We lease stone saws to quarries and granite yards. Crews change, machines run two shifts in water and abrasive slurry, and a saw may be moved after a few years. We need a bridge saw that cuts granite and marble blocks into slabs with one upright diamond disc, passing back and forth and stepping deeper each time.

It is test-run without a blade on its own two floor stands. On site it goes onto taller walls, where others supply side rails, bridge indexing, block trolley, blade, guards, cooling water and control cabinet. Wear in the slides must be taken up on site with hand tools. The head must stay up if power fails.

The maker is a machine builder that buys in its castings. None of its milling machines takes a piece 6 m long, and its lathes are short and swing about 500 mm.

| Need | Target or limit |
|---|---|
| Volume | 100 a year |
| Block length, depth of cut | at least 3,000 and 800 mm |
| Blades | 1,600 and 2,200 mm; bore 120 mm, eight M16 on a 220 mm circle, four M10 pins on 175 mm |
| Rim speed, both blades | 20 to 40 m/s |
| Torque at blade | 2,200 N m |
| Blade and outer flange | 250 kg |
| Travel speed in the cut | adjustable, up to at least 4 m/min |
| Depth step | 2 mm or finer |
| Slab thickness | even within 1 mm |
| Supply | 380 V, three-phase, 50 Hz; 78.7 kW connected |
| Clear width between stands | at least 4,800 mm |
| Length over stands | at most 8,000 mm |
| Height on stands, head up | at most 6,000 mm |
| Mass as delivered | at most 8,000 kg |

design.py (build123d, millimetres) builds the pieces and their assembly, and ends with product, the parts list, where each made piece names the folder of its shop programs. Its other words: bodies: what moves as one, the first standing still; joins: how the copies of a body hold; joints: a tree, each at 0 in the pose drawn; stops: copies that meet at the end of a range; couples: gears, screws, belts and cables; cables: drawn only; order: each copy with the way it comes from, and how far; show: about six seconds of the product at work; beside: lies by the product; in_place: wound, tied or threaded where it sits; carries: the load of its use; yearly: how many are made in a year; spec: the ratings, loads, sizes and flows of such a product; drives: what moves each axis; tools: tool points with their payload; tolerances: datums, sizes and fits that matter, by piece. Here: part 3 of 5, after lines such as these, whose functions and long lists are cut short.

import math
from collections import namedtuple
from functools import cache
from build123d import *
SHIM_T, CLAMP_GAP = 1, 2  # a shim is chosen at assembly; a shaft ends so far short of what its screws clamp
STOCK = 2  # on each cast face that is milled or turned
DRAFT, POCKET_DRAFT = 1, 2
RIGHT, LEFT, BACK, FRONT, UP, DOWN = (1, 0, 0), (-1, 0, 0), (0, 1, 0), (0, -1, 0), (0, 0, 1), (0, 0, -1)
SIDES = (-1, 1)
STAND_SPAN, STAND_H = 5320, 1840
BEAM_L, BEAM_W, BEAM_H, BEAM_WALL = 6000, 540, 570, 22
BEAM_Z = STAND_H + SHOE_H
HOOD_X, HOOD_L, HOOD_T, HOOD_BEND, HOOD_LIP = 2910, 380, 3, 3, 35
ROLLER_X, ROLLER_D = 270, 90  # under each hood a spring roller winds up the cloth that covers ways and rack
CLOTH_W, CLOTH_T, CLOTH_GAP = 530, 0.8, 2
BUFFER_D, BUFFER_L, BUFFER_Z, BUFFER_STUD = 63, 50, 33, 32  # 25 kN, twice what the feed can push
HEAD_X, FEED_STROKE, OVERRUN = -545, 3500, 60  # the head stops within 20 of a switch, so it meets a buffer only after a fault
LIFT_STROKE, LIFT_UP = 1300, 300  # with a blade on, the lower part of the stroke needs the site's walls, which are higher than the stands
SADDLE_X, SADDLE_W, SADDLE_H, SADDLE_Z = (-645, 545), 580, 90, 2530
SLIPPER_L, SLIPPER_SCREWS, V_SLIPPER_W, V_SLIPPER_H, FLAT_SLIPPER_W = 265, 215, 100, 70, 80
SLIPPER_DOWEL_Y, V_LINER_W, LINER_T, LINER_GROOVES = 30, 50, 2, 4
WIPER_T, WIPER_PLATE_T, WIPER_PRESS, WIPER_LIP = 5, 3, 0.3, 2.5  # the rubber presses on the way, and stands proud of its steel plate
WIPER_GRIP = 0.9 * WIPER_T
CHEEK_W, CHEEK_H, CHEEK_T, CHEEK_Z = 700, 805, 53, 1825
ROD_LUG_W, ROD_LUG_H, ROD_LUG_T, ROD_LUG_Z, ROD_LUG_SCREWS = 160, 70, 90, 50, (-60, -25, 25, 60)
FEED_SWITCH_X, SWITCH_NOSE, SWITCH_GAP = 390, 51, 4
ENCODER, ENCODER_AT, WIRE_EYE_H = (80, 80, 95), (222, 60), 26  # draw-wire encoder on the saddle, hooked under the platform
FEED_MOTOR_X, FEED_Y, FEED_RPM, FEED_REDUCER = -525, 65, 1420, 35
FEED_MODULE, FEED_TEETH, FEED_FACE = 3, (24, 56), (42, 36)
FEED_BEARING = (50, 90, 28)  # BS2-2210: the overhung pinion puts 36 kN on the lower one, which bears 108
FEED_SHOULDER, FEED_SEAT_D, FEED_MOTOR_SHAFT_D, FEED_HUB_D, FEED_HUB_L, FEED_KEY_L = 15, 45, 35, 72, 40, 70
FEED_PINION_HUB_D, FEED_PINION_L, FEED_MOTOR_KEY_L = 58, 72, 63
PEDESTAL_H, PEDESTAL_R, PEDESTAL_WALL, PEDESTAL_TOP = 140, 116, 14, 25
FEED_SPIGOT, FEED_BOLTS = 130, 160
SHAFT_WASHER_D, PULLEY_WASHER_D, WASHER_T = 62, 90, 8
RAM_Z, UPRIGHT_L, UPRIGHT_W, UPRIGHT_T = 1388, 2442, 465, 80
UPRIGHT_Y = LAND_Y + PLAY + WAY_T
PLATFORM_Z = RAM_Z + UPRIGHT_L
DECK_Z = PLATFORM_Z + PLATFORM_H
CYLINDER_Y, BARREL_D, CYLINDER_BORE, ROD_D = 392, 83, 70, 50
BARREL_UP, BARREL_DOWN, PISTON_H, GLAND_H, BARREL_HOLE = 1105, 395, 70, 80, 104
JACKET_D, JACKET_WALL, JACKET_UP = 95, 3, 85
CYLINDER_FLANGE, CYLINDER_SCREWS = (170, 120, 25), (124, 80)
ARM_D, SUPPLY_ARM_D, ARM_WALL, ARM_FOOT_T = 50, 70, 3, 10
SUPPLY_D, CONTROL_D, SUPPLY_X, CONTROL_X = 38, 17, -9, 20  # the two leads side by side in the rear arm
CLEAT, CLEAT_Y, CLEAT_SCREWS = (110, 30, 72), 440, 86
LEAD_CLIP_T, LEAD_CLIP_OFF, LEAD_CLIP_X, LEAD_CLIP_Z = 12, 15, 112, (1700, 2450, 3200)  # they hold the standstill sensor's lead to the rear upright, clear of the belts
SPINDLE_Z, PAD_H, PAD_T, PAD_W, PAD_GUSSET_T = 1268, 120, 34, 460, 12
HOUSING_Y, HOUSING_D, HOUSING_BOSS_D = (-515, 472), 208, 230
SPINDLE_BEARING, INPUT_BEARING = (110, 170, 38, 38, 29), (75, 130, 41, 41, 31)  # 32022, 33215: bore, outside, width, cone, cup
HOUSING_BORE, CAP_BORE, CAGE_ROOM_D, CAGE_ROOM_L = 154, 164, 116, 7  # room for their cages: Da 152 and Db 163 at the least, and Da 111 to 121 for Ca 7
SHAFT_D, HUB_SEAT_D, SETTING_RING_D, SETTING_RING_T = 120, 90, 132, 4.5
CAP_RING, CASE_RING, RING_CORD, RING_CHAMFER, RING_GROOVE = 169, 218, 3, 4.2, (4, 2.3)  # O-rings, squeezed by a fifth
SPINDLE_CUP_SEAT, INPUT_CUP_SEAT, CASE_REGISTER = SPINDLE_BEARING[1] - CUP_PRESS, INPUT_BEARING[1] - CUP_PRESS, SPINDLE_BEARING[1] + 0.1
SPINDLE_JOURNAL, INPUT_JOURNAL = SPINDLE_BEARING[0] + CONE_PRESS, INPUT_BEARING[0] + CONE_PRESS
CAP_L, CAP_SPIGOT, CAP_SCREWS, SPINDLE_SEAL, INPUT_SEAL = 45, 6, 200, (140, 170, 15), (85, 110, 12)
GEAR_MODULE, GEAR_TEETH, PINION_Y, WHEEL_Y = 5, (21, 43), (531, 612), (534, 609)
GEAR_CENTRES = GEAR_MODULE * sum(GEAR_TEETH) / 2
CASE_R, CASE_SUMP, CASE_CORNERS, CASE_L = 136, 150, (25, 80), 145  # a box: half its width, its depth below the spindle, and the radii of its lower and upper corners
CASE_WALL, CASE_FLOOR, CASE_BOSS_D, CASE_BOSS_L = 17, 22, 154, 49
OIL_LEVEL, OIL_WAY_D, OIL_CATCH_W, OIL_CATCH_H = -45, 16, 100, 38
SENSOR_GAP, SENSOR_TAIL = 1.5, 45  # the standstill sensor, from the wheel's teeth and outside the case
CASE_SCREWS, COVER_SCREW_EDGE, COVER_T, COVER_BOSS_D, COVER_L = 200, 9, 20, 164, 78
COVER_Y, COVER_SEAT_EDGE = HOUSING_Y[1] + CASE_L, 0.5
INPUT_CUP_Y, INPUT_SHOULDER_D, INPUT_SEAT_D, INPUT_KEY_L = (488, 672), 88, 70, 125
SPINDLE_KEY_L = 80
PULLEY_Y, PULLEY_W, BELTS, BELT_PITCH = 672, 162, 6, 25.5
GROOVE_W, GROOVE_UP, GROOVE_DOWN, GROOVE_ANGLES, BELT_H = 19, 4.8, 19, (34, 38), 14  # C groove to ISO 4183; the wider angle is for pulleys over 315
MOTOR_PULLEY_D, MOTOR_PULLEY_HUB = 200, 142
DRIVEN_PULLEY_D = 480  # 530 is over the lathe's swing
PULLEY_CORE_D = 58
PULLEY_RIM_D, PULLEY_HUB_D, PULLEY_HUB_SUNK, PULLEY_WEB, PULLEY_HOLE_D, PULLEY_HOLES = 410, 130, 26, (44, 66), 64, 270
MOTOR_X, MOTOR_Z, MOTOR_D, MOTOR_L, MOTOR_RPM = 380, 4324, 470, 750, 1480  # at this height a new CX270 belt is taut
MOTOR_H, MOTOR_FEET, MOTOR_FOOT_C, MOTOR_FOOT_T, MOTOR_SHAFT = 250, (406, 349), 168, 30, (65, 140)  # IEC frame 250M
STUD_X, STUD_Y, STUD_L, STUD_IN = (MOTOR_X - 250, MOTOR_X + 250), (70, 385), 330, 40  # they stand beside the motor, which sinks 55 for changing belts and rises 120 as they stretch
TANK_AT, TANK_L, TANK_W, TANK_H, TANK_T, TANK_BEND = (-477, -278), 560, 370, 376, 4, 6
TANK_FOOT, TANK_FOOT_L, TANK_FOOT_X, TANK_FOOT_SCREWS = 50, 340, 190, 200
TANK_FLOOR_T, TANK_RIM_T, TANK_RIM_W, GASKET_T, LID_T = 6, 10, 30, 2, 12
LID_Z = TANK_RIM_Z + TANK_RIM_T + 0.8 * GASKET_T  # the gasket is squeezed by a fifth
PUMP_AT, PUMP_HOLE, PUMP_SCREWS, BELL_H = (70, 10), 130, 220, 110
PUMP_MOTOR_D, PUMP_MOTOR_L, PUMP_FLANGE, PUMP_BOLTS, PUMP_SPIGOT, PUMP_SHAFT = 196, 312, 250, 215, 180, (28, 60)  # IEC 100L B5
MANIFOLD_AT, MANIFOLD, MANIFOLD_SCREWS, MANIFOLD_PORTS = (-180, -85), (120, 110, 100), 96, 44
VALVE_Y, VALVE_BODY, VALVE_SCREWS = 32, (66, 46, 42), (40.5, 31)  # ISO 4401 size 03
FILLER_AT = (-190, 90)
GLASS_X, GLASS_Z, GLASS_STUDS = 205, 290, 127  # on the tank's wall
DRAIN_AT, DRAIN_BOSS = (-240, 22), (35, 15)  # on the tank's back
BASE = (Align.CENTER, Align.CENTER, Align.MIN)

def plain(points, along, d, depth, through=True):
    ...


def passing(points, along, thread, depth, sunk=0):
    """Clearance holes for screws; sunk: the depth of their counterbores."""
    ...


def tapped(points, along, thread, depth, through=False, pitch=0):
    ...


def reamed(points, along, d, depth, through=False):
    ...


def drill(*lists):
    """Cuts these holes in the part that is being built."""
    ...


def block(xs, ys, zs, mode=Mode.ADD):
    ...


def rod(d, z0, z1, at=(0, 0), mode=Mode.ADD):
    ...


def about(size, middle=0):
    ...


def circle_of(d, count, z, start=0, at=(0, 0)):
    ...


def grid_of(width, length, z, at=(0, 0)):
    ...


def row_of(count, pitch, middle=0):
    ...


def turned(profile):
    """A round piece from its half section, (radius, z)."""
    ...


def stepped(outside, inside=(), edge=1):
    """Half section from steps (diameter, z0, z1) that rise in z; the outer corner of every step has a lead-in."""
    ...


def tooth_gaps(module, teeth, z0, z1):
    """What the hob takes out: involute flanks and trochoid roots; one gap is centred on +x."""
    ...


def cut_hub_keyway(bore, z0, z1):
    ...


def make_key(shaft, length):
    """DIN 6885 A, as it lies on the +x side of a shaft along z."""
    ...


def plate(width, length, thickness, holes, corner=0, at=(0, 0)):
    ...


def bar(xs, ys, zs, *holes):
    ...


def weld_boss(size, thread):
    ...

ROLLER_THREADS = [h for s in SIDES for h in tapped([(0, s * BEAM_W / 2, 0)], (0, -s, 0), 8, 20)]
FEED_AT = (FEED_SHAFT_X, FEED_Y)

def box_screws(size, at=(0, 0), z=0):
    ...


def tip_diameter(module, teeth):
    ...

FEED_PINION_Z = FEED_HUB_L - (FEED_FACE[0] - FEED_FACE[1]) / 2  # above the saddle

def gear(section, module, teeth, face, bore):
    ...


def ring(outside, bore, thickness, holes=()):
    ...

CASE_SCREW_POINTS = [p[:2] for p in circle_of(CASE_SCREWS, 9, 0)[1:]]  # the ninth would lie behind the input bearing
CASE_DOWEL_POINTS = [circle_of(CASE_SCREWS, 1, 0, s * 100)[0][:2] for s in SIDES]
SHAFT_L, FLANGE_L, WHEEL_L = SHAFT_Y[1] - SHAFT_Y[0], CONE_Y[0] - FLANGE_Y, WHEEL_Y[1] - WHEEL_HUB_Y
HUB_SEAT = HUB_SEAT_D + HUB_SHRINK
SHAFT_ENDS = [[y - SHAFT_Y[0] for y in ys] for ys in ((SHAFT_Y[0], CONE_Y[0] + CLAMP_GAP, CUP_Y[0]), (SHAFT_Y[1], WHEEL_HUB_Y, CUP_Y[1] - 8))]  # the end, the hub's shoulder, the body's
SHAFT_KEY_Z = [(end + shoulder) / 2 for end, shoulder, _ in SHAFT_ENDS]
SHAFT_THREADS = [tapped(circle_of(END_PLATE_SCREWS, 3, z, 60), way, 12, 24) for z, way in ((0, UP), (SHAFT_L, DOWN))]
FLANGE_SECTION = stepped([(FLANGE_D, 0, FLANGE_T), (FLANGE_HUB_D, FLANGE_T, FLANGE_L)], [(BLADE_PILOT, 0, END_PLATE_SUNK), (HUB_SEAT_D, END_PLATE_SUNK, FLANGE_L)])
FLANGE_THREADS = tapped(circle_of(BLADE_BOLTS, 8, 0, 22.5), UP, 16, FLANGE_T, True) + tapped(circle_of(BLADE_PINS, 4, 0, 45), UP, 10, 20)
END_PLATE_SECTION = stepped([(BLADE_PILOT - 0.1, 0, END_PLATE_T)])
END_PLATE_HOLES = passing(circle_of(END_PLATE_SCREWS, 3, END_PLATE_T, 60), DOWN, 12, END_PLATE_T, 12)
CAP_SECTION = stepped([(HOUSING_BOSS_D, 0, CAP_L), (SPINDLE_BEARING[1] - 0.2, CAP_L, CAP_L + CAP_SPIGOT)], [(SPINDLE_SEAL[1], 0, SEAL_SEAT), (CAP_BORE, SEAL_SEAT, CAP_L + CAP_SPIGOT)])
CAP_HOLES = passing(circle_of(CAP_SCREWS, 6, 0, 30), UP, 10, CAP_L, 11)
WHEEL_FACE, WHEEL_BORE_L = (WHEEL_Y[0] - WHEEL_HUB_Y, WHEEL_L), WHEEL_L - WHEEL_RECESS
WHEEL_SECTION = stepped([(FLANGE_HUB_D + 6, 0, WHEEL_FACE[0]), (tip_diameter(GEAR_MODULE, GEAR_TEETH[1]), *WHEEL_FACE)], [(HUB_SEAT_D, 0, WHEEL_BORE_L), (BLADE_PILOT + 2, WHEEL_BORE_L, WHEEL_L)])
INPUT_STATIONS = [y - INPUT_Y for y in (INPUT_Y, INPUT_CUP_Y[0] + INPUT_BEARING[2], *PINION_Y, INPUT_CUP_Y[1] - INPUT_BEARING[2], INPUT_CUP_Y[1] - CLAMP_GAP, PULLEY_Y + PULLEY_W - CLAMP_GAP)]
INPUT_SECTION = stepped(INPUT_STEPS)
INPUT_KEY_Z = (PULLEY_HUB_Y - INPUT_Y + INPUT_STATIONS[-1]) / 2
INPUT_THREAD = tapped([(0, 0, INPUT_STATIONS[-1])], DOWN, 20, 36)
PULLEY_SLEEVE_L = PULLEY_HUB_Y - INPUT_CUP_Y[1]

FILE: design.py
PULLEY_SLEEVE_SECTION = stepped([(INPUT_SEAL[0], 0, PULLEY_SLEEVE_L)], [(INPUT_SEAT_D, 0, PULLEY_SLEEVE_L)], 0.5)


def make_spindle_shaft():
    """The front end plate clamps flange and cone against the body's shoulder, the rear one the wheel against a shoulder of its own, so no screw's pull
    passes from cone to cone. The front keyway is filled with sealant."""
    (_, front_hub, front), (_, rear_hub, rear) = SHAFT_ENDS
    with BuildPart() as shaft:
        add(turned(stepped([(HUB_SEAT, 0, front_hub), (SPINDLE_JOURNAL, front_hub, rear_hub), (HUB_SEAT, rear_hub, SHAFT_L)])))
        rod(SHAFT_D, front, rear)
        with Locations(*[(0, 0, z) for z in SHAFT_KEY_Z]):
            add(make_key(HUB_SEAT_D, SPINDLE_KEY_L), mode=Mode.SUBTRACT)
        drill(*SHAFT_THREADS)
    return shaft.part


def setting_ring(thickness):
    return ring(SETTING_RING_D, SPINDLE_BEARING[0] + 0.4, thickness)


def make_setting_ring():
    """The rear cone is drawn on until the spindle has 0.05 of end play; the ring is then ground to fill the gap from cone to shoulder, and the wheel backs it."""
    return setting_ring(SETTING_RING_T)


def make_arbor_flange():
    with BuildPart() as flange:
        add(turned(FLANGE_SECTION))
        cut_hub_keyway(HUB_SEAT_D, 0, FLANGE_L)
        drill(FLANGE_THREADS)
    return flange.part


def make_end_plate():
    """One at each end of the shaft; the front one is the blade's pilot."""
    with BuildPart() as disc:
        add(turned(END_PLATE_SECTION))
        drill(END_PLATE_HOLES)
    return disc.part


def make_seal_cap():
    with BuildPart() as cap:
        add(turned(CAP_SECTION))
        drill(CAP_HOLES)
    return cap.part


def make_spindle_wheel():
    return gear(WHEEL_SECTION, GEAR_MODULE, GEAR_TEETH[1], WHEEL_FACE, HUB_SEAT_D)


def make_input_shaft():
    with BuildPart() as shaft:
        add(turned(INPUT_SECTION))
        add(tooth_gaps(GEAR_MODULE, GEAR_TEETH[0], *INPUT_STATIONS[2:4]), mode=Mode.SUBTRACT)
        with Locations((0, 0, INPUT_KEY_Z)):
            add(make_key(INPUT_SEAT_D, INPUT_KEY_L), mode=Mode.SUBTRACT)
        drill(INPUT_THREAD)
    return shaft.part


def make_pulley_sleeve():
    """The seal runs on it, and the pulley's screw clamps hub, sleeve and rear cone against the shaft's shoulder."""
    return turned(PULLEY_SLEEVE_SECTION)


INPUT_AT, CASE_TOP = (GEAR_CENTRES, 0), GEAR_CENTRES + CASE_R
COVER_SCREW_Y, CORNER_REACH = CASE_R - COVER_SCREW_EDGE, (CASE_CORNERS[1] - COVER_SCREW_EDGE) * math.cos(math.radians(45))
COVER_POINTS = [(CASE_TOP - COVER_SCREW_EDGE, 0), *((x, s * y) for s in SIDES for x, y in (
    (COVER_SCREW_EDGE - CASE_SUMP, CASE_R / 3), *((x, COVER_SCREW_Y) for x in row_of(4, 90, 25)), (CASE_TOP - CASE_CORNERS[1] + CORNER_REACH, CASE_R - CASE_CORNERS[1] + CORNER_REACH)))]
COVER_DOWEL_POINTS = [(GEAR_CENTRES - 45, s * COVER_SCREW_Y) for s in SIDES]
CASE_MOUNT_HOLES = passing([(*p, CASE_FLOOR) for p in CASE_SCREW_POINTS], DOWN, 12, CASE_FLOOR)
CASE_DOWELS = reamed([(*p, CASE_FLOOR) for p in CASE_DOWEL_POINTS], DOWN, 12, CASE_FLOOR, True)  # they take the gears' reaction
PORT_Z = 80
PORT_DRAFT = (CASE_L + STOCK - PORT_Z) * math.tan(math.radians(DRAFT))


def oil_port(x, y, way):
    return tapped([(x + way[0] * PORT_DRAFT, y + way[1] * PORT_DRAFT, PORT_Z)], way, 16, CASE_WALL + 1, True, 1.5)


# Four litres of oil stand in case and housing, so the wheel and both spindle bearings dip. What the gears throw up runs down the walls into a funnel over each
# input bearing, and along an oil way over the cup to the rollers' small ends. Their 1 kW of loss leaves through case, housing and uprights, in the blade's water.
PLUG_HOLES, BREATHER_HOLE = oil_port(-CASE_SUMP, 0, RIGHT) + oil_port(OIL_LEVEL + 7, CASE_R, FRONT), oil_port(CASE_TOP, 0, LEFT)  # drain, level and filler
OIL_WAY_AT = (GEAR_CENTRES + INPUT_BEARING[1] / 2 - 1, 0)
SENSOR_HOLE = tapped([(0, CASE_R - PORT_DRAFT, PORT_Z)], FRONT, 18, CASE_WALL + 1, True, 1)  # beside the wheel's teeth and above the oil; the sensor goes in with sealant
SENSOR_NOSE = CASE_R - PORT_DRAFT - tip_diameter(GEAR_MODULE, GEAR_TEETH[1]) / 2 - SENSOR_GAP
CASE_HOLES = [*CASE_MOUNT_HOLES, *CASE_DOWELS, *PLUG_HOLES, *BREATHER_HOLE, *SENSOR_HOLE, *tapped([(*p, CASE_L) for p in COVER_POINTS], DOWN, 8, 18), *reamed([(*p, CASE_L) for p in COVER_DOWEL_POINTS], DOWN, 8, 16)]
COVER_SCREW_HOLES = passing([(*p, COVER_T) for p in COVER_POINTS], DOWN, 8, COVER_T)
COVER_DOWELS = reamed([(*p, COVER_T) for p in COVER_DOWEL_POINTS], DOWN, 8, COVER_T, True)
CASE_POCKET = (CASE_BOSS_L, INPUT_CUP_Y[0] - HOUSING_Y[1], INPUT_CUP_Y[0] - HOUSING_Y[1] - CAGE_ROOM_L)  # mouth, shoulder, and the end of the cage's room
COVER_POCKET = (0, INPUT_CUP_Y[1] + SHIM_T - COVER_Y, INPUT_CUP_Y[1] + SHIM_T - COVER_Y + CAGE_ROOM_L)


def case_outline(inset=0):
    with BuildSketch() as outline:
        with Locations((inset - CASE_SUMP, 0)):
            Rectangle(CASE_SUMP + CASE_TOP - 2 * inset, 2 * (CASE_R - inset), align=(Align.MIN, Align.CENTER))
        for end, radius in zip((0, -1), CASE_CORNERS):
            fillet(outline.vertices().group_by(Axis.X)[end], radius - inset)
    return outline.sketch


def oil_catch(z, depth):
    """The sand of a cast funnel over an input bearing."""
    low, high = OIL_WAY_AT[0] + OIL_WAY_D / 4, OIL_WAY_AT[0] + OIL_WAY_D / 4 + OIL_CATCH_H
    with BuildPart() as sand:
        with BuildSketch(Plane.XY.offset(z)) as funnel:
            Polygon((low, -OIL_WAY_D / 2), (high, -OIL_CATCH_W / 2), (high, OIL_CATCH_W / 2), (low, OIL_WAY_D / 2), align=None)
            fillet(funnel.vertices(), 4)
        extrude(amount=depth, taper=POCKET_DRAFT)
    return sand.part


def cut_input_seat(mouth, shoulder, end):
    rod(INPUT_CUP_SEAT, mouth, shoulder, INPUT_AT, Mode.SUBTRACT)
    rod(CAGE_ROOM_D, shoulder, end, INPUT_AT, Mode.SUBTRACT)
    rod(OIL_WAY_D, mouth, end, OIL_WAY_AT, Mode.SUBTRACT)
    r, way = INPUT_CUP_SEAT / 2, math.copysign(1, shoulder - mouth)
    add(Pos(*INPUT_AT) * turned([(0, mouth), (r + 1, mouth), (r, mouth + way), (0, mouth + way)]), mode=Mode.SUBTRACT)


def case_casting():
    """A box, parted at its rim; the rear cup of the spindle stands proud of the housing and centres it."""
    rim = Pos(0, 0, CASE_L + STOCK)
    with BuildPart() as case:
        extrude(rim * case_outline(), amount=-CASE_L - 2 * STOCK, taper=DRAFT)
        extrude(rim * case_outline(CASE_WALL), amount=CASE_FLOOR - CASE_L - STOCK, taper=DRAFT, mode=Mode.SUBTRACT)
        with BuildSketch(Plane.XY.offset(CASE_FLOOR)):
            with Locations(INPUT_AT):
                Circle(CASE_BOSS_D / 2)
                Rectangle(CASE_R - CASE_WALL + 3, OIL_CATCH_W + 20, align=(Align.MIN, Align.CENTER))
        extrude(amount=CASE_BOSS_L - CASE_FLOOR, taper=POCKET_DRAFT)
        add(oil_catch(CASE_BOSS_L, CASE_FLOOR + 5 - CASE_BOSS_L), mode=Mode.SUBTRACT)
        rod(CAGE_ROOM_D - 4 * STOCK, CASE_POCKET[1], CASE_BOSS_L, INPUT_AT, Mode.SUBTRACT)
        rod(SPINDLE_BEARING[1] - 4 * STOCK, -STOCK, CASE_FLOOR, mode=Mode.SUBTRACT)
    return case.part


def make_gear_case():
    with BuildPart() as case:
        add(case_casting())
        block(about(BEAM_L), about(BEAM_L), (0, CASE_L), Mode.INTERSECT)
        rod(CASE_REGISTER, 0, CASE_BOSS_L, mode=Mode.SUBTRACT)
        cut_input_seat(*CASE_POCKET)
        add(ring(CASE_RING + RING_CORD + RING_GROOVE[0], CASE_RING + RING_CORD - RING_GROOVE[0], RING_GROOVE[1]), mode=Mode.SUBTRACT)
        drill(CASE_HOLES)
    return case.part


def cover_seat_stock():
    """A band along the cover's rim, which is milled off so that the screws' heads bear on a cut face."""
    with BuildPart() as band:
        extrude(Pos(0, 0, COVER_T) * case_outline(COVER_SEAT_EDGE), amount=STOCK, taper=DRAFT)
        extrude(Pos(0, 0, COVER_T) * case_outline(2 * COVER_SCREW_EDGE - COVER_SEAT_EDGE), amount=STOCK, taper=-DRAFT, mode=Mode.SUBTRACT)
    return band.part


def cover_casting():
    with BuildPart() as cover:
        extrude(Pos(0, 0, -STOCK) * case_outline(), amount=COVER_T + STOCK, taper=DRAFT)
        with BuildSketch(Plane.XY.offset(COVER_T)):
            with Locations(INPUT_AT):
                Circle(COVER_BOSS_D / 2)
        extrude(amount=COVER_L - COVER_T, taper=POCKET_DRAFT)
        fillet(cover.edges().filter_by(GeomType.CIRCLE).filter_by(lambda e: abs(e.radius - COVER_BOSS_D / 2) < 0.01), 5)
        add(cover_seat_stock())
        add(oil_catch(-STOCK, COVER_T / 2 + STOCK), mode=Mode.SUBTRACT)
        with Locations((*INPUT_AT, -STOCK)):
            Cone(INPUT_SEAL[1] / 2 - 2 * STOCK, INPUT_SEAL[1] / 2 - STOCK, COVER_L + STOCK, align=BASE, mode=Mode.SUBTRACT)
    return cover.part


def make_gear_cover():
    """It lies on the case with flange sealant, metal to metal, so that the shim behind its cup keeps the input shaft's end play."""
    with BuildPart() as cover:
        add(cover_casting())
        block(about(BEAM_L), about(BEAM_L), (0, 2 * COVER_L), Mode.INTERSECT)
        add(cover_seat_stock(), mode=Mode.SUBTRACT)
        cut_input_seat(*COVER_POCKET)
        rod(INPUT_SEAL[1], 0, COVER_L, INPUT_AT, Mode.SUBTRACT)
        drill(COVER_SCREW_HOLES, COVER_DOWELS)
    return cover.part


GROOVE_Z = row_of(BELTS, BELT_PITCH, PULLEY_W / 2)
MOTOR_PULLEY_SECTION = stepped([(MOTOR_PULLEY_D + 2 * GROOVE_UP, 0, PULLEY_W)], [(MOTOR_SHAFT[0], 0, MOTOR_PULLEY_HUB), (PULLEY_WASHER_D + 20, MOTOR_PULLEY_HUB, PULLEY_W)])
DRIVEN_PULLEY_SECTION = stepped([(DRIVEN_PULLEY_D + 2 * GROOVE_UP, 0, PULLEY_W)], [(PULLEY_HUB_D + 20, 0, PULLEY_HUB_SUNK), (INPUT_SEAT_D, PULLEY_HUB_SUNK, PULLEY_W)])


def groove_slope(pitch_diameter):
    return math.tan(math.radians(GROOVE_ANGLES[pitch_diameter > 315] / 2))


def grooves(pitch_diameter):
    with BuildPart() as rings:
        with BuildSketch(Plane.XZ):
            with Locations(*[(pitch_diameter / 2, z) for z in GROOVE_Z]):
                Polygon(*[(r, s * (GROOVE_W / 2 + r * groove_slope(pitch_diameter))) for r, s in ((-GROOVE_DOWN, -1), (GROOVE_UP + 1, -1), (GROOVE_UP + 1, 1), (-GROOVE_DOWN, 1))], align=None)
        revolve(axis=Axis.Z)
    return rings.part


def make_motor_pulley():
    with BuildPart() as pulley:
        add(turned(MOTOR_PULLEY_SECTION))
        add(grooves(MOTOR_PULLEY_D), mode=Mode.SUBTRACT)
        cut_hub_keyway(MOTOR_SHAFT[0], 0, MOTOR_PULLEY_HUB)
    return pulley.part


def driven_pulley_casting():
    """Rim, pierced web and hub, parted at the web's front face."""
    outside, rim, hub, (web0, web1) = DRIVEN_PULLEY_D / 2 + GROOVE_UP + 2 * STOCK, PULLEY_RIM_D / 2, PULLEY_HUB_D / 2, PULLEY_WEB
    front, rear, start, core = -STOCK, PULLEY_W + STOCK, PULLEY_HUB_SUNK - STOCK, PULLEY_CORE_D / 2
    lean, steep = math.tan(math.radians(DRAFT)), math.tan(math.radians(POCKET_DRAFT))
    with BuildPart() as pulley:
        with BuildSketch(Plane.XZ) as section:
            Polygon((core, web0), (core + steep * (web0 - start), start), (hub - steep * (web0 - start), start), (hub, web0), (rim, web0), (rim + steep * (web0 - front), front), (outside - lean * (web0 - front), front), (outside, web0),
                    (outside - lean * (rear - web0), rear), (rim + steep * (rear - web1), rear), (rim, web1), (hub, web1), (hub - steep * (rear - web1), rear), (core + steep * (rear - web0), rear), align=None)
            fillet(section.vertices().filter_by_position(Axis.Y, web0, web1).filter_by_position(Axis.X, hub, rim), 8)
        revolve(axis=Axis.Z)
        with Locations(*circle_of(PULLEY_HOLES, 6, web0)):
            Cone(PULLEY_HOLE_D / 2, PULLEY_HOLE_D / 2 + 1, web1 - web0, align=BASE, mode=Mode.SUBTRACT)
    return pulley.part


def make_driven_pulley():
    with BuildPart() as pulley:
        add(driven_pulley_casting())
        add(turned(DRIVEN_PULLEY_SECTION), mode=Mode.INTERSECT)
        add(grooves(DRIVEN_PULLEY_D), mode=Mode.SUBTRACT)
        cut_hub_keyway(INPUT_SEAT_D, PULLEY_HUB_SUNK, PULLEY_W)
    return pulley.part


# ================================================================ oil tank
LID_POINTS = [(x, s * (TANK_W - TANK_RIM_W) / 2) for s in SIDES for x in row_of(4, 165)] + [(s * (TANK_L - TANK_RIM_W) / 2, 0) for s in SIDES]
TANK_FOOT_HOLES = tapped([(0, y, 0) for y in about(TANK_FOOT_SCREWS)], UP, 12, 24)
TANK_RIM_THREADS = tapped([(*p, TANK_RIM_T) for p in LID_POINTS], DOWN, 8, TANK_RIM_T, True)
GLASS_HOLES = passing([(GLASS_X, -TANK_W / 2, z) for z in about(GLASS_STUDS, GLASS_Z)], BACK, 10, TANK_T)
LID_SCREW_HOLES = passing([(*p, LID_T) for p in LID_POINTS], DOWN, 8, LID_T)
LID_THREADS = [
    *tapped(grid_of(PUMP_SCREWS, PUMP_SCREWS, LID_T, PUMP_AT), DOWN, 10, LID_T, True),
    *tapped([(x, MANIFOLD_AT[1], LID_T) for x in about(MANIFOLD_SCREWS, MANIFOLD_AT[0])], DOWN, 10, LID_T, True),
    *tapped([(*FILLER_AT, LID_T)], DOWN, 24, LID_T, True, 1.5),
]


def make_tank_foot():
    return bar(about(TANK_FOOT), about(TANK_FOOT_L), (0, TANK_FOOT), TANK_FOOT_HOLES)

def make_tank_floor():
    with BuildPart() as floor:
        with BuildSketch():
            RectangleRounded(TANK_L + 2 * TANK_T, TANK_W + 2 * TANK_T, TANK_T)
        extrude(amount=TANK_FLOOR_T)
    return floor.part


def make_tank_shell():
    """Front and both sides, in one bent sheet."""
    with BuildPart() as shell:
        with BuildSketch() as section:
            RectangleRounded(TANK_L, 2 * TANK_W, TANK_BEND + TANK_T, align=(Align.CENTER, Align.MIN))
            with Locations((0, TANK_T)):
                RectangleRounded(TANK_L - 2 * TANK_T, 2 * TANK_W, TANK_BEND, align=(Align.CENTER, Align.MIN), mode=Mode.SUBTRACT)
            Rectangle(TANK_L, TANK_W - TANK_T, align=(Align.CENTER, Align.MIN), mode=Mode.INTERSECT)
        extrude(amount=TANK_H)
        drill([h._replace(at=(h.at[0], 0, h.at[2])) for h in GLASS_HOLES])
    return shell.part


def make_tank_back():
    return bar(about(TANK_L), about(TANK_H), (0, TANK_T), passing([(DRAIN_AT[0], DRAIN_AT[1] - TANK_H / 2, TANK_T)], DOWN, 16, TANK_T))


DRAIN_THREAD = tapped([(0, 0, DRAIN_BOSS[1])], DOWN, 16, DRAIN_BOSS[1], True, 1.5)


def make_drain_boss():
    return weld_boss(DRAIN_BOSS, DRAIN_THREAD)


def rim(thickness, holes):
    with BuildPart() as frame:
        with BuildSketch():
            RectangleRounded(TANK_L + 2 * TANK_T, TANK_W + 2 * TANK_T, TANK_T)
            RectangleRounded(TANK_L - 2 * TANK_RIM_W, TANK_W - 2 * TANK_RIM_W, 10, mode=Mode.SUBTRACT)
        extrude(amount=thickness)
        drill(holes)
    return frame.part


def make_tank_rim():
    return rim(TANK_RIM_T, TANK_RIM_THREADS)


def make_tank_gasket():
    return rim(GASKET_T, passing([(*p, GASKET_T) for p in LID_POINTS], DOWN, 8, GASKET_T))


def make_tank_lid():
    openings = plain([(*PUMP_AT, LID_T)], DOWN, PUMP_HOLE, LID_T) + plain([(*MANIFOLD_AT, LID_T)], DOWN, MANIFOLD_PORTS + 26, LID_T)
    return plate(TANK_L + 2 * TANK_T, TANK_W + 2 * TANK_T, LID_T, LID_SCREW_HOLES + LID_THREADS + openings, TANK_T)


# ================================================================ bought parts
HEADS = {5: (8.5, 5, 4), 6: (10, 6, 5), 8: (13, 8, 6), 10: (16, 10, 8), 12: (18, 12, 10), 16: (24, 16, 14), 20: (30, 20, 17)}  # ISO 4762: across, high, key
HEXAGONS = {8: (13, 5.3, 6.8), 10: (16, 6.4, 8.4), 12: (18, 7.5, 10.8), 16: (24, 10, 14.8), 18: (24, 0, 4), 20: (30, 12.5, 18), 24: (36, 15, 21.5)}  # across flats, ISO 4017 head, ISO 4032 nut; 18 is a thin lock nut
WEDGE_WASHERS = {12: (19.5, 13, 2), 20: (39, 21.4, 3.4)}  # outside, bore, thickness of the pair
BUTTONS = {6: (10.5, 3.3, 4), 8: (14, 4.4, 5), 10: (17.5, 5.5, 6)}  # ISO 7380
MANIFOLD_FITTINGS = {"front lift": ((38, -32, 125), UP), "front lower": ((-30, -80, 50), FRONT), "rear lift": ((-85, 25, 70), LEFT), "rear lower": ((-85, 25, 30), LEFT), "pump": ((30, -80, 50), FRONT)}
GAUGE_AT = (0, -35, MANIFOLD[2])
PORT_Y, LIFT_PORT_Z, LOWER_PORT_Z, PUMP_PORT = -75, 1075, 60, (0, -125, 55)
FEED_MOTOR_D, FEED_MOTOR_H, FEED_REDUCER_D = 178, 515, 235


def hexagon(across, z0, z1, at=(0, 0), mode=Mode.ADD):
    with BuildSketch(Plane.XY.offset(z0)) as outline:
        with Locations(at):
            RegularPolygon(across / 2, 6, major_radius=False)
    extrude(outline.sketch, amount=z1 - z0, mode=mode)


def stub(d, tip, way, length, mode=Mode.ADD):
    """A fitting or gland that ends at tip."""
    with Locations(Plane(tip, z_dir=-Vector(way))):
        Cylinder(d / 2, length, align=BASE, mode=mode)


@cache
def make_screw(standard, d, length):
    shank = [(0, -length), (d / 2 - 0.6, -length), (d / 2, 0.6 - length), (d / 2, 0)]
    with BuildPart() as screw:
        if standard == "ISO4017":
            add(turned([*shank, (0, 0)]))
            hexagon(HEXAGONS[d][0], 0, HEXAGONS[d][1])
        else:
            across, high, key = (HEADS if standard == "ISO4762" else BUTTONS)[d]
            crown = [(across / 2, 0.9 * high), (across / 2 - 0.1 * high, high)] if standard == "ISO4762" else [(across / 2, 0.15 * high), (0.4 * across, 0.6 * high), (0.3 * across, high)]
            add(turned([*shank, (across / 2, 0), *crown, (0, high)]))
            hexagon(key, 0.45 * high, high, mode=Mode.SUBTRACT)
    return screw.part


@cache
def make_nut(d):
    with BuildPart() as nut:
        hexagon(HEXAGONS[d][0], 0, HEXAGONS[d][2])
        rod(d, 0, HEXAGONS[d][2], mode=Mode.SUBTRACT)
    return nut.part


def make_rod_nut():
    with BuildPart() as nut:
        add(make_nut(24))
        add(turned([(12, HEXAGONS[24][2]), (16.9, HEXAGONS[24][2]), (16.9, 26.2), (14.4, 28.7), (12, 28.7)]))  # the collar with its nylon ring
    return nut.part


def make_o_ring(bore):
    with BuildPart() as seal:
        Torus((bore + RING_CORD) / 2, RING_CORD / 2)
    return seal.part


def make_shim(bore, outside):
    return ring(outside - 0.2, bore + 0.2, SHIM_T)


def make_arm_bush(tube):
    """Pushed into a tube's end, with its rounded collar over the sawn edge; drawn without its barbs"""
    r, bore = tube / 2, tube / 2 - ARM_WALL
    return turned([(bore - 2.5, -16), (bore - 0.5, -16), (bore + 0.04, -14), (bore + 0.04, -1), (bore, 0), (r, 0), (r, 3), (r - 1, 4), (bore - 0.5, 4), (bore - 2, 3), (bore - 2.5, 1)])


EARTH_LUG_T, EARTH_LUG_END = 2, (27, 0, 4.6)


def make_earth_lug():
    with BuildPart() as lug:
        rod(14, 0, EARTH_LUG_T)
        block((0, 16), about(9), (0, EARTH_LUG_T))
        stub(9, EARTH_LUG_END, RIGHT, 13)
        stub(7, EARTH_LUG_END, RIGHT, 11, Mode.SUBTRACT)
        rod(8.4, 0, EARTH_LUG_T, mode=Mode.SUBTRACT)
    return lug.part


def make_dowel(d, length):
    return turned(stepped([(d, 0, length)], edge=d / 10))


def make_stud():
    return turned(stepped([(24, -STUD_L, 0)], edge=0.6))


def make_buffer():
    r = BUFFER_D / 2
    return turned([(0, -BUFFER_STUD), (5.4, -BUFFER_STUD), (6, 0.6 - BUFFER_STUD), (6, 0), (r, 0), (r, 6), (0.9 * r, 0.85 * BUFFER_L), (0.7 * r, BUFFER_L), (0, BUFFER_L)])


def make_liner(width):
    """Cut from the roll and bonded on a slipper; the grooves across it carry the trough's oil."""
    with BuildPart() as liner:
        block(about(SLIPPER_L), about(width), (0, LINER_T))
        for x in row_of(LINER_GROOVES, SLIPPER_L / LINER_GROOVES):
            block(about(5, x), about(width), (LINER_T / 2, LINER_T), Mode.SUBTRACT)
    return liner.part


def make_cover_roller():
    """Spring tube and wound cloth, on an axle that is screwed between the hood's bars."""
    with BuildPart() as roller:
        with Locations(Location((0, 0, 0), (90, 0, 0))):
            Cylinder(ROLLER_D / 2, CLOTH_W)
            Cylinder(10, BEAM_W)
        drill(ROLLER_THREADS)
    return roller.part


CLOTH_Z = BEAM_Z + BEAM_H + CLOTH_GAP + CLOTH_T / 2
CLOTH_X = [(s * (HOOD_X + ROLLER_X), HEAD_X + x + s * (WIPER_GRIP + WIPER_PLATE_T)) for s, x in zip(SIDES, SADDLE_X)]  # from the roller to the saddle


CLEAT_HOLES = passing([(x, 0, CLEAT[2]) for x in about(CLEAT_SCREWS)], DOWN, 8, CLEAT[2])


def make_cleat():
    """Its screws draw two halves shut on both leads; drawn as one block"""
    leads = [h for x, d in ((SUPPLY_X, SUPPLY_D), (CONTROL_X, CONTROL_D)) for h in plain([(x, -CLEAT[1] / 2, SUPPLY_ARM_D / 2)], BACK, d, CLEAT[1])]
    return bar(about(CLEAT[0]), about(CLEAT[1]), (0, CLEAT[2]), leads, CLEAT_HOLES)


LEAD_CLIP_HOLES = passing([(0, 0, LEAD_CLIP_T)], DOWN, 6, LEAD_CLIP_T)


def make_lead_clip():
    """Its origin is on the screw's axis; the lead runs beside it."""
    way = plain([(LEAD_CLIP_OFF, -LEAD_CLIP_T / 2, LEAD_CLIP_T / 2)], BACK, 6, LEAD_CLIP_T)
    return bar((-8, LEAD_CLIP_OFF + 6), about(LEAD_CLIP_T), (0, LEAD_CLIP_T), way, LEAD_CLIP_HOLES)


def make_wire_eye():
    with BuildPart() as eye:
        add(turned([(0, -12), (2.4, -12), (3, -11.4), (3, 0), (8, 0), (8, 3), (2, 7), (0, 7)]))
        with Locations(Location((0, 0, WIRE_EYE_H - 10), (90, 0, 0))):
            Torus(10, 3)
    return eye.part


def make_grease_nipple():
    with BuildPart() as nipple:
        add(turned([(0, -5.5), (5, -5.5), (5, 0), (3, 0), (3, 3), (2.45, 4.4), (2.45, 5.8), (3.25, 6.8), (3.25, 7.9), (1.6, 10.5), (0, 10.5)]))
        hexagon(11, 0, 3)
    return nipple.part


def make_oil_plug():
    with BuildPart() as plug:
        add(turned(stepped([(16, -10, 0)], edge=0.9)))
        hexagon(8, -5, 0, mode=Mode.SUBTRACT)
    return plug.part


def make_breather():
    with BuildPart() as breather:
        add(turned(stepped([(16, -10, 3), (12, 3, 20), (22, 20, 30)], edge=0.9)))
        hexagon(17, 3, 11)
    return breather.part


def make_sealed_ring(outer):
    """The outer ring is drawn with the seals, the inner one with its rollers."""
    (bore, outside, width), land, shoulder = FEED_BEARING, 31, 41
    track = [(land, 0.5), (land, 5), (land + 7, 7), (land + 7, width - 7), (land, width - 5), (land, width - 0.5)]
    if outer:
        return turned([(shoulder, 0.5), (shoulder, 0), (outside / 2, 0), (outside / 2, width), (shoulder, width), (shoulder, width - 0.5), *[(r + 0.04, z) for r, z in track[::-1]]])
    return turned([(bore / 2, 0), (land, 0), *track[1:-1], (land, width), (bore / 2, width)])


def make_taper_ring(sizes, outer):
    """The cup's back lies on z = 0; the cone is drawn with its rollers and their cage, which stands proud of that back."""
    bore, outside, width, cone, cup = sizes
    race = lambda z: bore / 2 + 0.3 * (outside - bore) + z * math.tan(math.radians(15))
    if outer:
        return turned([(race(0) + 0.04, 0), (outside / 2, 0), (outside / 2, cup), (race(cup) + 0.04, cup)])
    lip, rib, low, high = bore / 2 + 0.11 * (outside - bore), race(0), width - 0.87 * cone, cup - 1
    cage = [(lip + 2, low), (lip + 2, -3), (rib - 2, -3), (rib - 2, low)]
    return turned([(bore / 2, width - cone), (lip, width - cone), (lip, low), *cage, (race(low), low), (race(high), high), (rib - 4, high + 2), (rib - 4, width), (bore / 2, width)])


def make_lip_seal(sizes):
    shaft, outside, width = sizes
    r, h = shaft / 2, (outside - shaft) / 2
    return turned([(r + a * h, b * width) for a, b in ((0.2, 0), (0.93, 0), (1, 0.1), (1, 1), (0.75, 1), (0.72, 0.28), (0.35, 0.28), (0.35, 0.95), (0.2, 0.95), (0, 0.72), (0.18, 0.28))])


def fins(d, z0, z1, count):
    with BuildSketch(Plane.XY.offset(z0)) as section:
        Circle(0.44 * d)
        with PolarLocations(0.46 * d, count):
            Rectangle(0.08 * d, 0.018 * d)
    extrude(section.sketch, amount=z1 - z0)


def cowl(d, z0, z1):
    """A fan cowl that ends at z1, with its grille."""
    way = math.copysign(1, z1 - z0)
    add(turned([(0, z0), (d / 2, z0), (d / 2, z1 - way * 0.17 * d), (0.46 * d, z1 - way * 0.08 * d), (0.37 * d, z1 - way * 0.02 * d), (0.3 * d, z1), (0, z1)]))
    with BuildSketch(Plane.XY.offset(z1)) as grille:
        for k in (0.265, 0.195, 0.125):
            Circle(d * (k + 0.03))
            Circle(d * (k - 0.03), mode=Mode.SUBTRACT)
        with PolarLocations(0, 4, angular_range=180):
            Rectangle(d, 0.012 * d, mode=Mode.SUBTRACT)
    extrude(grille.sketch, amount=-way * 0.04 * d, mode=Mode.SUBTRACT)


def shaft_end(d, z0, z1, key):
    """A motor's shaft end with its key."""
    rod(d, z0, z1)
    with Locations((0, 0, (z0 + z1) / 2)):
        add(make_key(d, key))


MOTOR_FOOT_HOLES = plain([(MOTOR_FOOT_T - MOTOR_H, y, z) for y in about(MOTOR_FEET[0]) for z in (-MOTOR_FOOT_C, -MOTOR_FOOT_C - MOTOR_FEET[1])], LEFT, 24, MOTOR_FOOT_T)
MOTOR_GLAND, FAN_D, FAN_Z = (300, -165, -190), 310, (20 - MOTOR_L, 55 - MOTOR_L)


def make_main_motor():
    """Shaft toward +z from its shoulder at z = 0, feet toward -x."""
    with BuildPart() as motor:
        fins(MOTOR_D + 10, -480, -70, 44)
        cowl(MOTOR_D - 6, -480, -MOTOR_L)
        add(turned([(0, -70), (0.47 * MOTOR_D, -70), (0.47 * MOTOR_D, -45), (0.3 * MOTOR_D, -20), (90, -20), (85, -4), (0, -4)]))
        for hole in MOTOR_FOOT_HOLES:
            side, z = math.copysign(1, hole.at[1]), hole.at[2]
            block((-MOTOR_H, MOTOR_FOOT_T - MOTOR_H), (side * 110, side * 245), about(110, z))
            block((-MOTOR_H, -140), (side * 110, side * 150), about(110, z))
        block((200, 370), about(250), about(220, -190))  # terminal box
        block((370, 395), about(266), about(236, -190))
        stub(56, MOTOR_GLAND, FRONT, 42)
        with Locations(Location((270, 0, -380), (90, 0, 0))):
            Torus(35, 10)  # lifting eye
        rod(MOTOR_SHAFT[0] + 15.1, -440, 0, mode=Mode.SUBTRACT)
        rod(300.2, -440.1, -99.9, mode=Mode.SUBTRACT)
        rod(60.1, FAN_Z[1], -440, mode=Mode.SUBTRACT)
        rod(FAN_D + 10, FAN_Z[0] - 6, FAN_Z[1] + 4, mode=Mode.SUBTRACT)
        drill(MOTOR_FOOT_HOLES)
    return motor.part


def make_main_rotor():
    with BuildPart() as rotor:
        rod(300, -440, -100)
        rod(60, FAN_Z[0], -440)
        rod(FAN_D, FAN_Z[1] - 6, FAN_Z[1])
        with Locations((0, 0, FAN_Z[0])), PolarLocations(FAN_D / 4, 9):
            Box(FAN_D / 2 - 4, 6, FAN_Z[1] - FAN_Z[0], align=BASE)  # fan blades
        rod(MOTOR_SHAFT[0] + 15, -100, 0)
        shaft_end(MOTOR_SHAFT[0], 0, MOTOR_SHAFT[1], 125)
        rod(20, MOTOR_SHAFT[1] - 42, MOTOR_SHAFT[1], mode=Mode.SUBTRACT)
    return rotor.part


FEED_OUTPUT = (FEED_PINION_Z + 1 - PEDESTAL_H, FEED_PINION_Z + FEED_PINION_L - PEDESTAL_H)
FEED_GLAND = (0, 135, 290)


def make_feed_gearmotor():
    """Stands on its flange at z = 0."""
    with BuildPart() as motor:
        add(turned([(0, -5), (FEED_SPIGOT / 2 - 0.03, -5), (FEED_SPIGOT / 2 - 0.03, 0), (100, 0), (100, 22), (72, 26), (76, 62), (FEED_REDUCER_D / 2, 88), (FEED_REDUCER_D / 2, 112), (110, 112), (110, 150),
                    (FEED_REDUCER_D / 2, 150), (FEED_REDUCER_D / 2, 176), (92, 200), (100, 204), (100, 228), (0, 228)]))
        with PolarLocations(74, 6):
            with Locations((0, 0, 24)):
                Box(44, 10, 56, align=BASE)  # ribs of the output housing
        for x, y, _ in circle_of(212, 8, 0, 22.5):
            hexagon(14, 170, 196, (x, y))  # the reducer's tie bolts
        fins(FEED_MOTOR_D, 228, 400, 28)
        cowl(FEED_MOTOR_D, 400, FEED_MOTOR_H)
        with Locations(Location((0, 0, FEED_MOTOR_H + 14), (90, 0, 0))):
            Torus(16, 5)  # lifting eye
        block(about(100), (70, 150), (310, 398))  # terminal box
        stub(22, FEED_GLAND, DOWN, 22)
        rod(45.1, -5, 160, mode=Mode.SUBTRACT)
        rod(150.2, 109.9, 160.1, mode=Mode.SUBTRACT)
        for x, y, _ in circle_of(FEED_BOLTS, 6, 0, 30):
            rod(10, 0, 18, (x, y), Mode.SUBTRACT)
    return motor.part


def make_feed_output():
    with BuildPart() as shaft:
        rod(150, 110, 160)
        rod(45, FEED_OUTPUT[1], 110)
        shaft_end(FEED_MOTOR_SHAFT_D, *FEED_OUTPUT, FEED_MOTOR_KEY_L)
        rod(12, FEED_OUTPUT[0], FEED_OUTPUT[0] + 26, mode=Mode.SUBTRACT)
    return shaft.part


PISTON_Z = GLAND_H - BARREL_DOWN + LIFT_UP  # measured from the deck
ROD_FOOT = CHEEK_Z + ROD_LUG_Z + ROD_LUG_H / 2 - DECK_Z
ROD_THREAD_L = ROD_LUG_H + 36
BARREL_HOLES = passing(grid_of(*CYLINDER_SCREWS, CYLINDER_FLANGE[2]), DOWN, 16, CYLINDER_FLANGE[2])


def make_lift_barrel():
    """Flanged on the deck. The upper port leads through the head, which holds the counterbalance valve, to the piston's top;
    the lower one leads down inside a jacket to the gland, and so under the piston at every height."""
    floor = GLAND_H - BARREL_DOWN
    roof, gallery = floor + LIFT_STROKE + PISTON_H, floor - 14
    with BuildPart() as barrel:
        add(turned(stepped([(JACKET_D, -BARREL_DOWN, JACKET_UP), (BARREL_D, JACKET_UP, BARREL_UP)], edge=3)))
        block(about(CYLINDER_FLANGE[0]), about(CYLINDER_FLANGE[1]), (0, CYLINDER_FLANGE[2]))
        for z, reach in ((LIFT_PORT_Z, -PORT_Y), (LOWER_PORT_Z, -PORT_Y - BARREL_D / 2 - 1)):
            stub(28, (0, PORT_Y, z), FRONT, 40)
            stub(10, (0, PORT_Y, z), FRONT, reach, Mode.SUBTRACT)
        rod(CYLINDER_BORE, floor, roof, mode=Mode.SUBTRACT)
        rod(ROD_D + 0.1, -BARREL_DOWN, floor, mode=Mode.SUBTRACT)
        rod(12, roof, LIFT_PORT_Z + 7, mode=Mode.SUBTRACT)
        with Locations((0, 0, gallery)):
            add(ring(JACKET_D - 2 * JACKET_WALL, BARREL_D, LOWER_PORT_Z + 10 - gallery), mode=Mode.SUBTRACT)
        rod(ROD_D + 12, gallery, floor, mode=Mode.SUBTRACT)
        stub(10, (0, -BARREL_D / 2 - 1, gallery + 7), FRONT, 15, Mode.SUBTRACT)
        drill(BARREL_HOLES)
    return barrel.part


def make_lift_rod():
    return turned(stepped([(24, ROD_FOOT - ROD_THREAD_L, ROD_FOOT), (ROD_D, ROD_FOOT, PISTON_Z), (CYLINDER_BORE - 0.1, PISTON_Z, PISTON_Z + PISTON_H)]))


BELL_HOLES = passing(grid_of(PUMP_SCREWS, PUMP_SCREWS, 14), DOWN, 10, 14)
PUMP_MOTOR_HOLES = plain(circle_of(PUMP_BOLTS, 4, 13, 45), DOWN, 15, 13)
PUMP_GLAND = (-70, 125, 130)


def make_pump():
    """Bell housing on the lid, with the gear pump and its strainer in the oil below."""
    with BuildPart() as pump:
        block(about(PUMP_SCREWS + 26), about(PUMP_SCREWS + 26), (0, 14))
        rod(PUMP_SPIGOT + 16, 14, BELL_H)
        rod(PUMP_FLANGE, BELL_H - 24, BELL_H)
        rod(PUMP_SPIGOT + 0.05, 20, BELL_H, mode=Mode.SUBTRACT)
        block(about(84), about(90), (-110, 0))
        rod(22, -300, -110)
        rod(64, -380, -300)
        stub(26, PUMP_PORT, FRONT, 30)
        rod(18.1, -60, 20, mode=Mode.SUBTRACT)
        rod(40.1, -70, -50, mode=Mode.SUBTRACT)
        for x, y, _ in circle_of(PUMP_BOLTS, 4, 0, 45):
            rod(12, BELL_H - 24, BELL_H, (x, y), Mode.SUBTRACT)
        drill(BELL_HOLES)
    return pump.part


def make_pump_coupling():
    with BuildPart() as coupling:
        rod(40, -70, -50)
        rod(18, -50, 24)
        rod(65, 24, BELL_H - 14)
        rod(PUMP_SHAFT[0], BELL_H - PUMP_SHAFT[1] - 1, BELL_H, mode=Mode.SUBTRACT)
        cut_hub_keyway(PUMP_SHAFT[0], BELL_H - PUMP_SHAFT[1], BELL_H)
    return coupling.part


def make_pump_motor():
    with BuildPart() as motor:
        add(turned([(0, -4), (PUMP_SPIGOT / 2, -4), (PUMP_SPIGOT / 2, 0), (PUMP_FLANGE / 2, 0), (PUMP_FLANGE / 2, 13), (85, 13), (85, 40), (94, 44), (94, 60), (0, 60)]))
        fins(PUMP_MOTOR_D, 60, 225, 32)
        cowl(PUMP_MOTOR_D, 225, PUMP_MOTOR_L)
        block(about(105), (80, 150), about(105, 130))  # terminal box
        stub(22, PUMP_GLAND, LEFT, 20)
        rod(PUMP_SHAFT[0] + 0.1, -4, 200, mode=Mode.SUBTRACT)
        rod(98.2, 69.9, 200.1, mode=Mode.SUBTRACT)
        drill(PUMP_MOTOR_HOLES)
    return motor.part


def make_pump_rotor():
    with BuildPart() as rotor:
        rod(98, 70, 200)
        rod(PUMP_SHAFT[0], 0, 70)
        shaft_end(PUMP_SHAFT[0], -PUMP_SHAFT[1], 0, 50)
    return rotor.part


MANIFOLD_HOLES = passing([(x, 0, MANIFOLD[2]) for x in about(MANIFOLD_SCREWS)], DOWN, 10, MANIFOLD[2])
VALVE_HOLES = passing(grid_of(*VALVE_SCREWS, VALVE_BODY[2]), DOWN, 5, VALVE_BODY[2])
VALVE_THREADS = grid_of(*VALVE_SCREWS, MANIFOLD[2], (0, VALVE_Y))
VALVE_GLAND, FERRULE_D, FERRULE_L = (-15, 0, 105), 23, 14


def make_manifold():
    """Block with relief valve and the flow regulator for lowering, the nuts and ferrules of five hoses, and the return pipe below."""
    width, depth, high = MANIFOLD
    with BuildPart() as manifold:
        block(about(width), about(depth), (0, high))
        stub(36, (width / 2 + 24, 10, 55), RIGHT, 25)  # the regulator's knob
        for tip, way in MANIFOLD_FITTINGS.values():
            stub(FERRULE_D, tip, way, FERRULE_L)
            with BuildSketch(Plane(tip, z_dir=way).offset(-FERRULE_L)):
                RegularPolygon(13.5, 6, major_radius=False)
            extrude(amount=-12)
        rod(22, -300, 0)
        rod(13.2, high - 14, high, GAUGE_AT[:2], Mode.SUBTRACT)
        for x, y, _ in VALVE_THREADS:
            rod(5, high - 12, high, (x, y), Mode.SUBTRACT)
        drill(MANIFOLD_HOLES)
    return manifold.part


def make_lift_valve():
    """One coil lifts, the other lowers; both are wired to the terminal box on top."""
    length, width, high = VALVE_BODY
    with BuildPart() as valve:
        block(about(length), about(width), (0, high))
        with Locations(Location((0, 0, 22), (0, 90, 0))):
            Cylinder(19, 200)
        block(about(length + 20), about(18), (high - 4, 85))
        stub(16, VALVE_GLAND, UP, 22)
        drill(VALVE_HOLES)
    return valve.part


def make_gauge():
    with BuildPart() as gauge:
        rod(13.2, -12, 0)
        hexagon(14, 0, 16)
        with Locations(Location((0, 0, 45), (90, 0, 0))):
            Cylinder(31.5, 28)
    return gauge.part


def make_level_glass():
    with BuildPart() as glass:
        with BuildSketch():
            SlotCenterToCenter(GLASS_STUDS, 34, rotation=90)
        extrude(amount=22)
        for y in about(GLASS_STUDS):
            rod(10, -16, 0, (0, y))
    return glass.part


def make_filler():
    return turned(stepped([(24, -LID_T, 0), (36, 0, 25), (76, 25, 65)], edge=1.5))


def make_switch():
    """Its face lies SWITCH_NOSE below the bracket."""
    return turned(stepped([(18, -SWITCH_NOSE, 16)], edge=0.5))


def make_standstill_sensor():
    """Drawn with its lock nut, which keeps the gap to the wheel's teeth and stands clear of the wall's draft."""
    with BuildPart() as sensor:
        add(turned(stepped([(18, -SENSOR_NOSE, SENSOR_TAIL)], edge=0.5)))
        hexagon(HEXAGONS[18][0], 0.3, 0.3 + HEXAGONS[18][2])
    return sensor.part


RAM_GLANDS = {"supply": ((-40, 175, 45), BACK, SUPPLY_D), "control": ((5, 175, 45), BACK, CONTROL_D), "feed": ((-82, 175, 60), BACK, 12), "signal": ((70, 175, 60), BACK, 10),
              "main": ((30, 0, 150), UP, SUPPLY_D), "pump": ((-60, 60, 140), UP, 12), "valve": ((-60, 110, 140), UP, 8), "earth": ((125, -60, 30), RIGHT, 7),
              "standstill": ((40, 175, 22), BACK, 5)}
CARRIAGE_GLANDS = {"signal": ((85, 20, 40), RIGHT, 10), "left": ((-40, -65, 25), FRONT, 5), "right": ((40, -65, 25), FRONT, 5), "top": ((10, 65, 25), BACK, 5), "bottom": ((45, 65, 25), BACK, 5),
                   "earth": ((-85, 20, 25), LEFT, 7), "encoder": ((85, -25, 40), RIGHT, 5)}
ENCODER_GLANDS = {"lead": ((-55, 22, 40), LEFT, 5), "wire": ((0, 0, ENCODER[2] + 20), UP, 6)}


def box_holes(size):
    return passing(box_screws(size, z=4), DOWN, 6, 4)


def make_junction_box(size, glands):
    with BuildPart() as box:
        with BuildSketch():
            RectangleRounded(*size[:2], 8)
        extrude(amount=size[2])
        block(about(size[0] + 44), about(24), (0, 4))
        for tip, way, d in glands.values():
            stub(d + 8, tip, way, 35)
        drill(box_holes(size))
    return box.part


PLUG_EARTH = (0, -45, 20)


def make_supply_plug():
    with BuildPart() as plug:
        with BuildSketch(Plane.YZ):
            with Locations((0, 50)):
                RectangleRounded(130, 100, 12)
        extrude(amount=-240)
    return plug.part


BELT_RUN = Vector(MOTOR_Z - SPINDLE_Z - GEAR_CENTRES, MOTOR_X)


def make_belt():
    """Round the driven pulley at the origin and the motor's at +x."""
    r1, r2, centres = DRIVEN_PULLEY_D / 2, MOTOR_PULLEY_D / 2, BELT_RUN.length
    lean = math.asin((r1 - r2) / centres)
    a, b = ((x + r * math.sin(lean), r * math.cos(lean)) for x, r in ((0, r1), (centres, r2)))
    with BuildPart() as belt:
        with BuildLine() as pitch_line:
            Line(a, b)
            ThreePointArc(b, (centres + r2, 0), (b[0], -b[1]))
            Line((b[0], -b[1]), (a[0], -a[1]))
            ThreePointArc((a[0], -a[1]), (-r1, 0), a)
        with BuildSketch(Plane((*a, 0), x_dir=(math.sin(lean), math.cos(lean), 0), z_dir=(math.cos(lean), -math.sin(lean), 0))):
            Polygon(*[(r, s * (GROOVE_W / 2 + r * groove_slope(MOTOR_PULLEY_D))) for r, s in ((GROOVE_UP - BELT_H, -1), (GROOVE_UP, -1), (GROOVE_UP, 1), (GROOVE_UP - BELT_H, 1))], align=None)
        sweep(path=pitch_line.wire())
    return belt.part


# ================================================================ where every copy stands
FACING, FLIP, HALF_TURN = Rot(90, 0, 0), Rot(180, 0, 0), Rot(0, 0, 180)
BOTH_WAYS = (Location(), HALF_TURN)
HEAD, BEAM = Pos(HEAD_X, 0, 0), Pos(0, 0, BEAM_Z)
STANDS = [turn * Pos(STAND_SPAN / 2, 0, 0) for turn in BOTH_WAYS]
BEAM_FACE = BEAM * Pos(0, -BEAM_W / 2, 0) * FACING
SADDLE, PLATFORM, DECK = (HEAD * Pos(0, 0, z) for z in (SADDLE_Z, PLATFORM_Z, DECK_Z))
CHEEKS = [HEAD * turn * Pos(0, -SADDLE_W / 2, CHEEK_Z) * FACING for turn in BOTH_WAYS]
LANDS = [cheek * Pos(0, 0, CHEEK_T) for cheek in CHEEKS]
GUIDES = [land * Pos(0, 0, SHIM_T) for land in LANDS]
UPRIGHTS = [HEAD * turn * Pos(0, -UPRIGHT_Y, RAM_Z) * FACING for turn in BOTH_WAYS]
FEED_AXIS, PEDESTAL = SADDLE * Pos(*FEED_AT), SADDLE * Pos(FEED_MOTOR_X, FEED_Y, SADDLE_H)
FEED_OUTPUT_TURN = Rot(0, 0, 180 / FEED_TEETH[0])
TANK = DECK * Pos(*TANK_AT)
LID = TANK * Pos(0, 0, LID_Z + LID_T)
PUMP, MANIFOLD_PLACE = LID * Pos(*PUMP_AT), LID * Pos(*MANIFOLD_AT)
